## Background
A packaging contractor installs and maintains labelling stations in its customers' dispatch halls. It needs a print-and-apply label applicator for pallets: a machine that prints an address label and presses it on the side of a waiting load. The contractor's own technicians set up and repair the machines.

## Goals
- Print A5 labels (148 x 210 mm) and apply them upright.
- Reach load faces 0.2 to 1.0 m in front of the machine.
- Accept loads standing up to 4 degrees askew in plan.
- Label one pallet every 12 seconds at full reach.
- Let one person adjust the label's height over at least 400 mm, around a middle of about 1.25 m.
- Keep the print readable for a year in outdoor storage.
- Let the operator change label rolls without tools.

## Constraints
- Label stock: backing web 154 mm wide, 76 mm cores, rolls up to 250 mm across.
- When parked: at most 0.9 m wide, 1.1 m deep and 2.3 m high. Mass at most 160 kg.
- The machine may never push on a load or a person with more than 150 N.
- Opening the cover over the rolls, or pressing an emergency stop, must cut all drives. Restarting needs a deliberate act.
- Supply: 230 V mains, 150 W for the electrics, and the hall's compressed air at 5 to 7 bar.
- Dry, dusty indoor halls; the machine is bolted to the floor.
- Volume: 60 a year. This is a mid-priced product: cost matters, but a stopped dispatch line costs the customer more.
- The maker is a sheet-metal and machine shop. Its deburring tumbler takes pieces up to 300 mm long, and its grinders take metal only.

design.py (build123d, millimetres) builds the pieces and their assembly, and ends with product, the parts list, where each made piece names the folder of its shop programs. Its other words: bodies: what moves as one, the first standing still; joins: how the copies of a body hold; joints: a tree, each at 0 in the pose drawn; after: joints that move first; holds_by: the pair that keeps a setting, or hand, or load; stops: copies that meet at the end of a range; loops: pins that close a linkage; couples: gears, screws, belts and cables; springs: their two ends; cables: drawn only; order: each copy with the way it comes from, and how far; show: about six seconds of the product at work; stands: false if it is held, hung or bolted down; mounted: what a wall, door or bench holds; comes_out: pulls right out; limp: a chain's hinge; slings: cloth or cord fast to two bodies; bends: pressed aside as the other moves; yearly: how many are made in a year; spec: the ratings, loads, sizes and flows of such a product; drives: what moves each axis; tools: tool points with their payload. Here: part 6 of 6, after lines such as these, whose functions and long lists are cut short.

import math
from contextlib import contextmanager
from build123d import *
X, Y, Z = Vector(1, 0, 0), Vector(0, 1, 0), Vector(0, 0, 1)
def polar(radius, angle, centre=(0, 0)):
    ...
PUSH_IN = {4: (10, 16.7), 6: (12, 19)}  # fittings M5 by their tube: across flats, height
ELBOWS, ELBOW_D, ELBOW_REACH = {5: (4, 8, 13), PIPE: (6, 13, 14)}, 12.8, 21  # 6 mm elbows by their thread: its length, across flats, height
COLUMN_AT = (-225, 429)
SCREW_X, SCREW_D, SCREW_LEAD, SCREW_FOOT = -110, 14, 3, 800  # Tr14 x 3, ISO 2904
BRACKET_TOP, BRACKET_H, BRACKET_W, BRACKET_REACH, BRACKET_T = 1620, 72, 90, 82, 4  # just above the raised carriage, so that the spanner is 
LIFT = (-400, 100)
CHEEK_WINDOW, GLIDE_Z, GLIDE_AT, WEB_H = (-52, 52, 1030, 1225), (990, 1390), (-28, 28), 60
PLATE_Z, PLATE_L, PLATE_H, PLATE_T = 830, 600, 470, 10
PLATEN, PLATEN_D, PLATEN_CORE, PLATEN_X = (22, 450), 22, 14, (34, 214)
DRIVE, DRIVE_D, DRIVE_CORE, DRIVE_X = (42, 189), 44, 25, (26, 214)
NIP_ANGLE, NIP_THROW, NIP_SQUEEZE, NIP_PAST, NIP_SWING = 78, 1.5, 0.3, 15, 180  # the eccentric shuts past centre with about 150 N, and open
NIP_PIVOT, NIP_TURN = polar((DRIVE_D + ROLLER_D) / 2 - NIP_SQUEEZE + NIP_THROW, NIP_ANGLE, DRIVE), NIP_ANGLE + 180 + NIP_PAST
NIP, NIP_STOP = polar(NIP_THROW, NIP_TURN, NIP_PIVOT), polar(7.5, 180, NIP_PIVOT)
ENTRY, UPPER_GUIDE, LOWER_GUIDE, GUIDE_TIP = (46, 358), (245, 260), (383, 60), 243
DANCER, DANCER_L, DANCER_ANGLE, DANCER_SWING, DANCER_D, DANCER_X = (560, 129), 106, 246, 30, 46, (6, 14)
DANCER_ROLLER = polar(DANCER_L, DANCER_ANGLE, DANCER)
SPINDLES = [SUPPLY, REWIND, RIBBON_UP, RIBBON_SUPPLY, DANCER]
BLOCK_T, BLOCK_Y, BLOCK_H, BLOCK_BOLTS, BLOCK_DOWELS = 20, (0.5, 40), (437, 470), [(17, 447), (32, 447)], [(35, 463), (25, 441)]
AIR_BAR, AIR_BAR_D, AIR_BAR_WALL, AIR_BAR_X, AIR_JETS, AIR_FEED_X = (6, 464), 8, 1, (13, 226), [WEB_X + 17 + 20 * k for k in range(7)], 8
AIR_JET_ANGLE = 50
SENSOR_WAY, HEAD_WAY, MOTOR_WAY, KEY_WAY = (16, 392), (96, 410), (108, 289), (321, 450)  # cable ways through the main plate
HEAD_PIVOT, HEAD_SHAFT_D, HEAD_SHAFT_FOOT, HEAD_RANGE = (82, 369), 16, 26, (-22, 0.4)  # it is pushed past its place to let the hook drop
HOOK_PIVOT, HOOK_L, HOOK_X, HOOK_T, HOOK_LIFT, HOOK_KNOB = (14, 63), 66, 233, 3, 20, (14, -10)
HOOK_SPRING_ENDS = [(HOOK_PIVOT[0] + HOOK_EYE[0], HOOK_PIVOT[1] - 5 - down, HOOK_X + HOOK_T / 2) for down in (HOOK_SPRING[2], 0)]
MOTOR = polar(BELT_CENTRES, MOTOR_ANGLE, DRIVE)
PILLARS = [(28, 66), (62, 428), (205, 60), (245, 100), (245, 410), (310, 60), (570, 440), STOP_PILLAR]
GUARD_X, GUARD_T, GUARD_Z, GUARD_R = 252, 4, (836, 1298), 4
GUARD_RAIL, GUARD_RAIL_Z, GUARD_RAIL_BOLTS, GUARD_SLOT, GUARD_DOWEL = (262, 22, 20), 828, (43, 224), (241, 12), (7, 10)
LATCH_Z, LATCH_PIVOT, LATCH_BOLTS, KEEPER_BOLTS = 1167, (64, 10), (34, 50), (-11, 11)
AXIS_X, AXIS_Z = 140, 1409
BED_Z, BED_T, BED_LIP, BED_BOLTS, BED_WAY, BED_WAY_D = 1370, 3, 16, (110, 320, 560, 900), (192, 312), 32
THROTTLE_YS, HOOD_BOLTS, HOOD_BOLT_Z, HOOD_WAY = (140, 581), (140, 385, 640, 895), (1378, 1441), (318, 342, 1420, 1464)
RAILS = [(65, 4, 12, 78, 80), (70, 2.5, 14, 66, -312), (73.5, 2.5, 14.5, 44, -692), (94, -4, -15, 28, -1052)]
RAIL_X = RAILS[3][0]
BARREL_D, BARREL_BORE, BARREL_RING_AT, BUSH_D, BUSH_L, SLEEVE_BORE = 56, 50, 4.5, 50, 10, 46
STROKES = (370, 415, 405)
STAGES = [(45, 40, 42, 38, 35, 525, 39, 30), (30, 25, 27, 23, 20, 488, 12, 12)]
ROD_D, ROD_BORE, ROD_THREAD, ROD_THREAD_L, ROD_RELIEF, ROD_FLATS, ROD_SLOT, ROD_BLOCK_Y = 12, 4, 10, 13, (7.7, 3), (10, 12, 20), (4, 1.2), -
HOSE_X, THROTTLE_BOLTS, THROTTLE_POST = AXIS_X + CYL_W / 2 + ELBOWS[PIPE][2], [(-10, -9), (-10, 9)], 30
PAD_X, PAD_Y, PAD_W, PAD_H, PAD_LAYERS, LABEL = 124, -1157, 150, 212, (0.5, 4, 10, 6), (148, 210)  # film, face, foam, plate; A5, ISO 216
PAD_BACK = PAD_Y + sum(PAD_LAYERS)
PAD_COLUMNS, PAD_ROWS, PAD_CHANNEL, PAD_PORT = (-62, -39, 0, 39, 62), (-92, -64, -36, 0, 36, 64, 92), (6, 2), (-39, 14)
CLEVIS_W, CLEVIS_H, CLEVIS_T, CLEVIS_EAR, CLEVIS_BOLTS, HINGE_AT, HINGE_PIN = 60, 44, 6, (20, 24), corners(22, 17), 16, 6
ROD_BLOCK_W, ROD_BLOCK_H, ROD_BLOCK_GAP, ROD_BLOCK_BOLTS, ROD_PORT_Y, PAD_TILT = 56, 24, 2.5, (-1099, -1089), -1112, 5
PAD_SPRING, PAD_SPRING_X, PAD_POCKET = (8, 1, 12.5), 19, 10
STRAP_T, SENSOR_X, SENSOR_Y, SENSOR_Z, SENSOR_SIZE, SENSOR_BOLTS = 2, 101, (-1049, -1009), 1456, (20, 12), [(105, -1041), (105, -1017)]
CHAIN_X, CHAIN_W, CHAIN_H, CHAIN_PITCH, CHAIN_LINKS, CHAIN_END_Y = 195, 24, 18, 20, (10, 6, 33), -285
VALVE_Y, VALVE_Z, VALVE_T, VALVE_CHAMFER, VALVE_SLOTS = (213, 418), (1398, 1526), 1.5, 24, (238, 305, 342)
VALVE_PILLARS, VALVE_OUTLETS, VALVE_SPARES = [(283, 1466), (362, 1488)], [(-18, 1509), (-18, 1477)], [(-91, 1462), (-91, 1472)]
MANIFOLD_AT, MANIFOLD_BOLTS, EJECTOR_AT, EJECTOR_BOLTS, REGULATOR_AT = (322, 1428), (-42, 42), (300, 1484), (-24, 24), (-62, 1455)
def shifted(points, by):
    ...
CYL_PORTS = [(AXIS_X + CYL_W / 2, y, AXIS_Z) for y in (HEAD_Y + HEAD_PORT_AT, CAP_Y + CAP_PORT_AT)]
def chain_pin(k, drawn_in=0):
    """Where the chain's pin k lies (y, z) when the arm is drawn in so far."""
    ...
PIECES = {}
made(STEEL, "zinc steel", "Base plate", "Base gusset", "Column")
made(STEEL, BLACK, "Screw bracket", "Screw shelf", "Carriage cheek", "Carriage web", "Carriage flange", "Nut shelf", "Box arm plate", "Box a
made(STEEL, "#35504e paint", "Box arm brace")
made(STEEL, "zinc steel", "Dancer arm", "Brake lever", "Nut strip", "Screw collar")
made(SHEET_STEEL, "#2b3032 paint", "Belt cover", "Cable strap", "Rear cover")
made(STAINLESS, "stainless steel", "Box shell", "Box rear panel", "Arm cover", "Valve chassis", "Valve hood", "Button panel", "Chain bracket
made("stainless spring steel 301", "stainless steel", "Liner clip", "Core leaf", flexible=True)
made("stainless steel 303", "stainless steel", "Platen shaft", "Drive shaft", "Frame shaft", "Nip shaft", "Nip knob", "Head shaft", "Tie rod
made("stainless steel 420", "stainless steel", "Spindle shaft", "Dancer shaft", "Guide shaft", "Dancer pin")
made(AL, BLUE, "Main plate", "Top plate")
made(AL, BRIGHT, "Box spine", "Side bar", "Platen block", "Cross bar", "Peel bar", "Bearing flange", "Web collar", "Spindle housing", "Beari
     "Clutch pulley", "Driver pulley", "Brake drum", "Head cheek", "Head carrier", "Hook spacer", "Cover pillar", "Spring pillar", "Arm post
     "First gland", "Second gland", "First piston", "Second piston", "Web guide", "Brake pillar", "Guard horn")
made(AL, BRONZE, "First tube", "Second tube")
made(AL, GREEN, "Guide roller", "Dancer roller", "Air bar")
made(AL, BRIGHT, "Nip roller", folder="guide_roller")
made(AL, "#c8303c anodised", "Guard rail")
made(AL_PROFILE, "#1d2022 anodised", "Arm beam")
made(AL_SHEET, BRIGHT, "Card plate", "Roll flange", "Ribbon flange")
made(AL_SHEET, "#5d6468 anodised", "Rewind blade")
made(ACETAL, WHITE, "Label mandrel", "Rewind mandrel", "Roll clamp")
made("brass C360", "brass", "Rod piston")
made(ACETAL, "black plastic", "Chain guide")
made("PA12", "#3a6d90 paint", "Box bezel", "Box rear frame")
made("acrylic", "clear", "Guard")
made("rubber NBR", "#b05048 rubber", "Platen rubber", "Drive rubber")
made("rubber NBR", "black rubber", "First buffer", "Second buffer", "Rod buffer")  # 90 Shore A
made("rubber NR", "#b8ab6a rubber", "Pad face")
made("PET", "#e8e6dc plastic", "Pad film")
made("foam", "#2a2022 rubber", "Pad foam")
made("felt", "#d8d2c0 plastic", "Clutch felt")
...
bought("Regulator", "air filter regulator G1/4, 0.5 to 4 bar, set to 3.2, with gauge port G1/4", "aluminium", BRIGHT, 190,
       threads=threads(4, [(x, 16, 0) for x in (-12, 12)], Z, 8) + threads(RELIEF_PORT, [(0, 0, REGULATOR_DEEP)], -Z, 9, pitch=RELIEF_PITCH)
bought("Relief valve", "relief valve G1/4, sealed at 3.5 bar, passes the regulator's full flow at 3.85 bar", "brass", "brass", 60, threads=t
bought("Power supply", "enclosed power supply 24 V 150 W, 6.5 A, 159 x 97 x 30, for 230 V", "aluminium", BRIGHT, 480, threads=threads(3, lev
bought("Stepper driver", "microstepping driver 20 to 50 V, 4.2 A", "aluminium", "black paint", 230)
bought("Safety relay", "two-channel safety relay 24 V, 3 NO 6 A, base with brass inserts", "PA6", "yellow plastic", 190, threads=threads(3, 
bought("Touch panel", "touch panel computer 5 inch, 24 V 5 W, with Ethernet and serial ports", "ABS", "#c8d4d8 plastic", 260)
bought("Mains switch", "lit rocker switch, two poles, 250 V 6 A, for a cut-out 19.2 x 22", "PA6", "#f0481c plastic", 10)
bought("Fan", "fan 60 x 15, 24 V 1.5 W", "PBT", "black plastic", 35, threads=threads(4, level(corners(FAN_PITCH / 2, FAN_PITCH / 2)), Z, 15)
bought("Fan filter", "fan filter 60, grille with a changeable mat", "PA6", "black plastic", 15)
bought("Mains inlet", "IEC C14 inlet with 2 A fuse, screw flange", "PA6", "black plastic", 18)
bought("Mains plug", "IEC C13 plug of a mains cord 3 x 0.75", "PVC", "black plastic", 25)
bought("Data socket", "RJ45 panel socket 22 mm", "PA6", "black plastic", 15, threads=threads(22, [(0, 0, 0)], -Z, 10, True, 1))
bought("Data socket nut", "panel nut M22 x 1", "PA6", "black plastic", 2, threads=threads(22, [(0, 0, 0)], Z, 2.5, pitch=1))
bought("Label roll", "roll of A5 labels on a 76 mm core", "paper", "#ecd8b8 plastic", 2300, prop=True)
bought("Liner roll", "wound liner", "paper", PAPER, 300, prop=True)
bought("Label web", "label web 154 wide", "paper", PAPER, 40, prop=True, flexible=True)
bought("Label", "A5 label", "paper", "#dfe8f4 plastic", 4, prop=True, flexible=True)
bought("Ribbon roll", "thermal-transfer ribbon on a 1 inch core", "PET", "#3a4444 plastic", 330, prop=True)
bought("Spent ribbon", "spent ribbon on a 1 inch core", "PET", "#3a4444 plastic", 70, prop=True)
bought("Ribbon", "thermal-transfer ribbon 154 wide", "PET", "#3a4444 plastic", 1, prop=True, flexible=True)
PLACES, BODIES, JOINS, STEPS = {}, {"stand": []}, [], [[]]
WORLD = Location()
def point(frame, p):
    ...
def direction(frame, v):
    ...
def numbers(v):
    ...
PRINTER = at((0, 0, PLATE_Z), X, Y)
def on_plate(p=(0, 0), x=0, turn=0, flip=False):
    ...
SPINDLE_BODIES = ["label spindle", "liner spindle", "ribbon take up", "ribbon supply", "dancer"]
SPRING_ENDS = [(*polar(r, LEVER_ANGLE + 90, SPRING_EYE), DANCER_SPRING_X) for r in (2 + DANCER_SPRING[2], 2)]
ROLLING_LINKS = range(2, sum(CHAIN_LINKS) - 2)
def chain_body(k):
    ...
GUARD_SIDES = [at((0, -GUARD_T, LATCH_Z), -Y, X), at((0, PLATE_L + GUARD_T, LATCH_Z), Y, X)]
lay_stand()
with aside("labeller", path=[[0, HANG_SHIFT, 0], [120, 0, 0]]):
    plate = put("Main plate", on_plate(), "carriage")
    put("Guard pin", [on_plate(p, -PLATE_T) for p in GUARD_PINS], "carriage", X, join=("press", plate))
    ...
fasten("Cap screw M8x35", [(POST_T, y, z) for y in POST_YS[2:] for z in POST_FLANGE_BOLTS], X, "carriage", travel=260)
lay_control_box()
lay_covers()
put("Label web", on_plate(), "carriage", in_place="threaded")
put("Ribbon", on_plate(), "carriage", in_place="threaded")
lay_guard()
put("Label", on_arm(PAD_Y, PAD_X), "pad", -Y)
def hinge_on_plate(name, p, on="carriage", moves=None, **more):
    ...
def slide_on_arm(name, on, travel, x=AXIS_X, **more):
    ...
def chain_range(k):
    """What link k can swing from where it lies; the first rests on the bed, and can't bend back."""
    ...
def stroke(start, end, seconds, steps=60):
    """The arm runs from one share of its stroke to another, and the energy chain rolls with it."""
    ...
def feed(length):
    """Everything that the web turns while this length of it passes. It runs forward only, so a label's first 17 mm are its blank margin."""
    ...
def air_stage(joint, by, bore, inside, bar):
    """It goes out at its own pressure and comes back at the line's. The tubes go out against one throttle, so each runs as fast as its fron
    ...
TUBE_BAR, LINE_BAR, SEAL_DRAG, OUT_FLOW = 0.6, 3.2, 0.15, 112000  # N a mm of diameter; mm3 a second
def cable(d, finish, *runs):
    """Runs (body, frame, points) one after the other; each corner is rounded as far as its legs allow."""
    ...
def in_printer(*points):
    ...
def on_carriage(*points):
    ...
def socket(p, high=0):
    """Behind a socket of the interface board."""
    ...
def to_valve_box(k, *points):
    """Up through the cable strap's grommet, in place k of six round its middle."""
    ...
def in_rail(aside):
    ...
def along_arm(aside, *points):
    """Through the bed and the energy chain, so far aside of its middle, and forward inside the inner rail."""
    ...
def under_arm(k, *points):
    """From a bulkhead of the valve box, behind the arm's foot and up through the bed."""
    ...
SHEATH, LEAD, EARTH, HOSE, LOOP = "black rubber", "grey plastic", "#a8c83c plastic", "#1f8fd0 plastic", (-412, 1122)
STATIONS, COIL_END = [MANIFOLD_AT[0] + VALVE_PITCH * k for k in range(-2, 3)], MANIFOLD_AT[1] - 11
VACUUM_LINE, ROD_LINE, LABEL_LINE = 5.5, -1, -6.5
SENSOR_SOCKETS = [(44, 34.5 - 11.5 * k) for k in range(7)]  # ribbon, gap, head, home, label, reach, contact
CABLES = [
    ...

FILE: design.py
    cable(3, LEAD, in_printer(socket(SENSOR_SOCKETS[4]), socket(SENSOR_SOCKETS[4], 38)), *to_valve_box(3),
          *along_arm(LABEL_LINE, (85, -1050, in_rail(LABEL_LINE)), (90, -1068, in_rail(LABEL_LINE)), *[(RAIL_X - 1.6, y, z) for y, z in ((-1068, 1436), (sum(SENSOR_Y) / 2, 1436), (sum(SENSOR_Y) / 2, SENSOR_Z))])),
    # air
    cable(6, HOSE, on_carriage((REGULATOR_AT[0] + 20, 396, 1468), (-12, 396, 1468), (-12, 396, 1420), (-12, MANIFOLD_AT[0] + 48, 1420))),
    cable(6, HOSE, on_carriage((-10, MANIFOLD_AT[0] - 48, 1440), (-10, 251, 1440), (VALVE_OUTLETS[1][0], 251, VALVE_OUTLETS[1][1]), (VALVE_OUTLETS[1][0], VALVE_Y[0] + 18, VALVE_OUTLETS[1][1]))),
    cable(6, HOSE, on_carriage((-40, STATIONS[1], 1448), (-42, STATIONS[1], VALVE_OUTLETS[0][1]), (VALVE_OUTLETS[0][0], 255, VALVE_OUTLETS[0][1]), (VALVE_OUTLETS[0][0], VALVE_Y[0] + 18, VALVE_OUTLETS[0][1]))),
    cable(4, HOSE, on_carriage((-24, STATIONS[2], 1448), (-24, STATIONS[2], EJECTOR_AT[1] - 6))),
    cable(6, HOSE, under_arm(0, (BED_WAY[0] + 3, BED_WAY[1] - 14, 1352), (BED_WAY[0] + 3, BED_WAY[1] + 3, 1370), (HOSE_X, BED_WAY[1] + 40, AXIS_Z), (HOSE_X, THROTTLE_YS[1] - ELBOW_REACH, AXIS_Z))),
    cable(6, HOSE, on_carriage((HOSE_X, THROTTLE_YS[1] + ELBOW_REACH, AXIS_Z), (HOSE_X, CYL_PORTS[1][1] - ELBOW_REACH, AXIS_Z))),
    cable(6, HOSE, under_arm(1, (BED_WAY[0] - 4, BED_WAY[1] - 6, 1344), (BED_WAY[0] - 4, BED_WAY[1] + 2, 1370), (HOSE_X, BED_WAY[1] + 12, AXIS_Z), (HOSE_X, CYL_PORTS[0][1] + ELBOW_REACH, AXIS_Z))),
    cable(6, HOSE, on_carriage((-26, STATIONS[3], MANIFOLD_AT[1] - 20), (-26, STATIONS[3], 1380), (-26, 308, 1346)),
          *along_arm(ROD_LINE, (85, -1055, AXIS_Z), *[(PAD_X - ROD_BLOCK_W / 2 - ELBOWS[5][2], ROD_PORT_Y + ELBOW_REACH + y, AXIS_Z) for y in (12, 0)])),
    cable(6, HOSE, on_carriage((-28, EJECTOR_AT[0] - 30, EJECTOR_AT[1]), (-28, 249, EJECTOR_AT[1]), (-34, 249, 1346), (-15, 300, 1346)),
          *along_arm(VACUUM_LINE, (85, -1058, in_rail(VACUUM_LINE)), (85, -1085, AXIS_Z - PAD_PORT[1])), ("pad", WORLD, [(PAD_X + PAD_PORT[0], PAD_BACK + PUSH_IN[6][1], AXIS_Z - PAD_PORT[1])])),
    cable(4, HOSE, in_printer((AIR_BAR[0], BLOCK_H[0] - PUSH_IN[4][1], AIR_FEED_X), (AIR_BAR[0] + 2, 408, AIR_FEED_X + 4), *[(SENSOR_WAY[0] - 2, SENSOR_WAY[1], x) for x in (12, -12, -42)], (140, 330, -72), (240, 310, -72)),
          *to_valve_box(5, (-42, 320, 1393), (-40, STATIONS[4], 1393), (-40, STATIONS[4], MANIFOLD_AT[1] - 20))),
]


product = {
    "name": "Print-and-apply pallet labeller",
    "yearly": 60,

    "pieces": PIECES,
    "bodies": BODIES,
    "joins": JOINS,
    "joints": [
        {"name": "height screw", "type": "hinge", "on": "stand", "moves": "height screw", "at": [COLUMN_AT[0] + SCREW_X, COLUMN_AT[1], BRACKET_TOP], "axis": [0, 0, 1], "range": [-360 * z / SCREW_LEAD for z in LIFT[::-1]]},
        {"name": "lift", "type": "slide", "on": "stand", "moves": "carriage", "at": [*COLUMN_AT, sum(GLIDE_Z) / 2], "axis": [0, 0, 1], "range": list(LIFT)},
        slide_on_arm("stage 1", "carriage", STROKES[0]),
        slide_on_arm("stage 2", "stage 1", STROKES[1]),
        slide_on_arm("rod", "stage 2", STROKES[2]),
        # the rail's middle members run free between their own stops; here they keep pace with the tubes
        slide_on_arm("first rail", "carriage", STROKES[0], RAILS[1][0]),
        slide_on_arm("second rail", "first rail", STROKES[1], RAILS[2][0]),
        *[{"name": chain_body(k), "type": "hinge", "on": chain_body(k - 1), "moves": chain_body(k), "at": numbers((CHAIN_X, *chain_pin(k))), "axis": [-1, 0, 0], "limp": True,
           "range": chain_range(k)} for k in ROLLING_LINKS],
        {"name": "pad", "type": "hinge", "on": "rod", "moves": "pad", "at": [PAD_X, PAD_BACK + HINGE_AT, AXIS_Z], "axis": [0, 0, 1], "range": [-PAD_TILT, PAD_TILT]},
        hinge_on_plate("web drive", DRIVE, moves="drive roller"),
        hinge_on_plate("motor rotor", MOTOR),
        *[hinge_on_plate(name, p) for name, p in zip(SPINDLE_BODIES[:4], SPINDLES)],
        *[hinge_on_plate(name, p) for name, p in (("platen", PLATEN), ("entry roller", ENTRY), ("upper guide", UPPER_GUIDE), ("lower guide", LOWER_GUIDE))],
        hinge_on_plate("nip shaft", NIP_PIVOT, range=[-NIP_SWING, 0], holds_by=["Nip roller-1", "Drive rubber-1"]),
        hinge_on_plate("nip roller", NIP, "nip shaft"),
        hinge_on_plate("dancer", DANCER, range=[-DANCER_SWING, 0]),
        hinge_on_plate("dancer roller", DANCER_ROLLER, "dancer"),
        hinge_on_plate("head", HEAD_PIVOT, range=list(HEAD_RANGE), after={"hook": -HOOK_LIFT}, holds_by=["Head hook-1", "Dowel 5x16-3"]),
        hinge_on_plate("hook", shifted([HOOK_PIVOT], HEAD_PIVOT)[0], "head", range=[-HOOK_LIFT, 0]),
        {"name": "guard", "type": "slide", "on": "carriage", "moves": "guard", "at": [0, PLATE_L / 2, GUARD_RAIL_Z], "axis": [1, 0, 0], "range": [0, 280], "comes_out": True, "after": {"front latch": 60, "rear latch": 60}},
        *[{"name": name, "type": "hinge", "on": "guard", "moves": name, "at": numbers(point(side, (LATCH_PIVOT[0], 0, LATCH_PIVOT[1] - GUARD_T))), "axis": numbers(direction(side, Y)), "range": [0, 60],
           "holds_by": [f"Latch lever-{k + 1}", f"Latch keeper-{k + 1}"]} for k, (name, side) in enumerate(zip(("front latch", "rear latch"), GUARD_SIDES))],
    ],
    "stops": [
        {"joint": "lift", "at": LIFT[0], "between": ["Carriage web-1", "Cap screw M8x30-1"]},
        {"joint": "lift", "at": LIFT[1], "between": ["Carriage web-2", "Cap screw M8x30-2"]},
        {"joint": "stage 1", "at": 0, "between": ["First buffer-1", "Stop sleeve-1"]},
        {"joint": "stage 1", "at": STROKES[0], "between": ["First piston-1", "First buffer-2"]},
        {"joint": "stage 2", "at": 0, "between": ["Second buffer-1", "First gland-1"]},
        {"joint": "stage 2", "at": STROKES[1], "between": ["Second piston-1", "Second buffer-2"]},
        {"joint": "rod", "at": 0, "between": ["Rod buffer-1", "Second gland-1"]},
        {"joint": "rod", "at": STROKES[2], "between": ["Rod piston-1", "Rod buffer-2"]},
        {"joint": "pad", "at": -PAD_TILT, "between": ["Pad clevis-1", "Rod block-1"]},
        {"joint": "pad", "at": PAD_TILT, "between": ["Pad clevis-1", "Rod block-1"]},
        {"joint": "dancer", "at": 0, "between": ["Brake lever-1", "Brake pillar-1"]},
        {"joint": "dancer", "at": -DANCER_SWING, "between": ["Brake lever-1", f"Cover pillar-{len(PILLARS)}"]},
        *[{"joint": "nip shaft", "at": end, "between": ["Nip knob-1", "Dowel 3x14-5"]} for end in (0, -NIP_SWING)],
        {"joint": "head", "at": HEAD_RANGE[1], "between": ["Head cheek-2", "Side bar-1"]},
        {"joint": "head", "at": HEAD_RANGE[0], "between": ["Head cheek-1", "Ribbon bar-2"]},
        {"joint": "hook", "at": 0, "between": ["Head hook-1", "Dowel 5x16-2"]},
        {"joint": "hook", "at": -HOOK_LIFT, "between": ["Head hook-1", "Dowel 5x16-1"]},
    ],
    "couples": [
        {"follows": "lift", "drive": "height screw", "ratio": -SCREW_LEAD / 360, "between": ["Lead nut-1", "Lead screw-1"]},
        {"follows": "motor rotor", "drive": "web drive", "between": ["Motor pulley-1", "Roller pulley-1"], "belt": "Timing belt-1"},
        # both take-ups are overdriven and slip in their felt clutches; here they follow their pulleys
        {"follows": "liner spindle", "drive": "web drive", "between": ["Clutch pulley-1", "Driver pulley-1"], "belt": "Liner belt-1"},
        {"follows": "ribbon take up", "drive": "web drive", "between": ["Clutch pulley-2", "Driver pulley-1"], "belt": "Ribbon belt-1"},
    ],
    "springs": [
        {"copy": "Dancer spring-1", "from": ["carriage", numbers(point(PRINTER, SPRING_ENDS[0]))], "to": ["dancer", numbers(point(PRINTER, SPRING_ENDS[1]))]},
        {"copy": "Hook spring-1", **{end: [body, numbers(point(on_plate(HEAD_PIVOT), p))] for end, body, p in zip(("from", "to"), ("head", "hook"), HOOK_SPRING_ENDS)}},
        *[{"copy": f"Pad spring-{k + 1}", "from": ["pad", [PAD_X + side * PAD_SPRING_X, PAD_BACK + CLEVIS_T, AXIS_Z]], "to": ["rod", [PAD_X + side * PAD_SPRING_X, PAD_BACK + CLEVIS_T + PAD_SPRING[2], AXIS_Z]]} for k, side in enumerate((-1, 1))],
    ],
    "loops": [{"between": [chain_body(ROLLING_LINKS[-1]), "rod"], "at": numbers((CHAIN_X, *chain_pin(ROLLING_LINKS[-1] + 1))), "axis": [1, 0, 0]}],
    "bends": [["Ribbon-1", "Thermal head-1"], ["Ribbon-1", "Head carrier-1"], ["Ribbon-1", "Head bar-2"], ["Label web-1", "Nip roller-1"]],
    "slings": [["Brake cord-1", "carriage", "dancer"]],
    "drives": [
        air_stage("stage 1", ["Barrel-1", "First piston-1"], BARREL_BORE, STAGES[0][0], TUBE_BAR),
        air_stage("stage 2", ["First liner-1", "Second piston-1"], STAGES[0][4], STAGES[1][0], TUBE_BAR),
        air_stage("rod", ["Second liner-1", "Rod piston-1"], STAGES[1][4], ROD_D, LINE_BAR),
        {"joint": "web drive", "by": ["Motor-1", "Motor shaft-1"], "rated": 2.8, "peak": 5.4, "speed": 390},
    ],
    "tools": [{"on": "Pad film-1", "at": [PAD_X, PAD_Y, AXIS_Z], "payload_kg": 0.01}],
    "cables": CABLES,
    "order": STEPS[0],
    "show": [
        *stroke(0, 1, 1.5),
        {"move": {**feed(LABEL[1] + 3), "dancer": -12}, "seconds": 1.4},
        {"move": {"height screw": 360 * 250 / SCREW_LEAD, "dancer": 0}, "seconds": 1.2},
        *stroke(1, 0, 1.5),
        {"move": {"pad": 4}, "seconds": 0.3},
        {"move": {"pad": 0}, "seconds": 0.3},
    ],
    "stands": False,
    "mounted": ["Base plate-1"],
    "spec": {"grams": 125000, "volts": 230, "watts": 150, "loads": [{"on": "Pad film-1", "newtons": 150, "way": [0, 1, 0], "at": [PAD_X, PAD_Y, AXIS_Z]}],
             "flows": [{"of": "air", "bar": 1, "in": numbers(point(PRINTER, (AIR_BAR[0], BLOCK_H[0] - 10, AIR_FEED_X))), "out": numbers(point(PRINTER, (*polar(AIR_BAR_D / 2 - 0.5, AIR_JET_ANGLE, AIR_BAR), AIR_JETS[-1]))), "bore": 1.2},
                       {"of": "air", "bar": 0.5, "in": [PAD_X + PAD_COLUMNS[-1], PAD_Y + 2, AXIS_Z], "out": [PAD_X + PAD_PORT[0], PAD_BACK + 10, AXIS_Z - PAD_PORT[1]], "bore": 0.8}]},
}
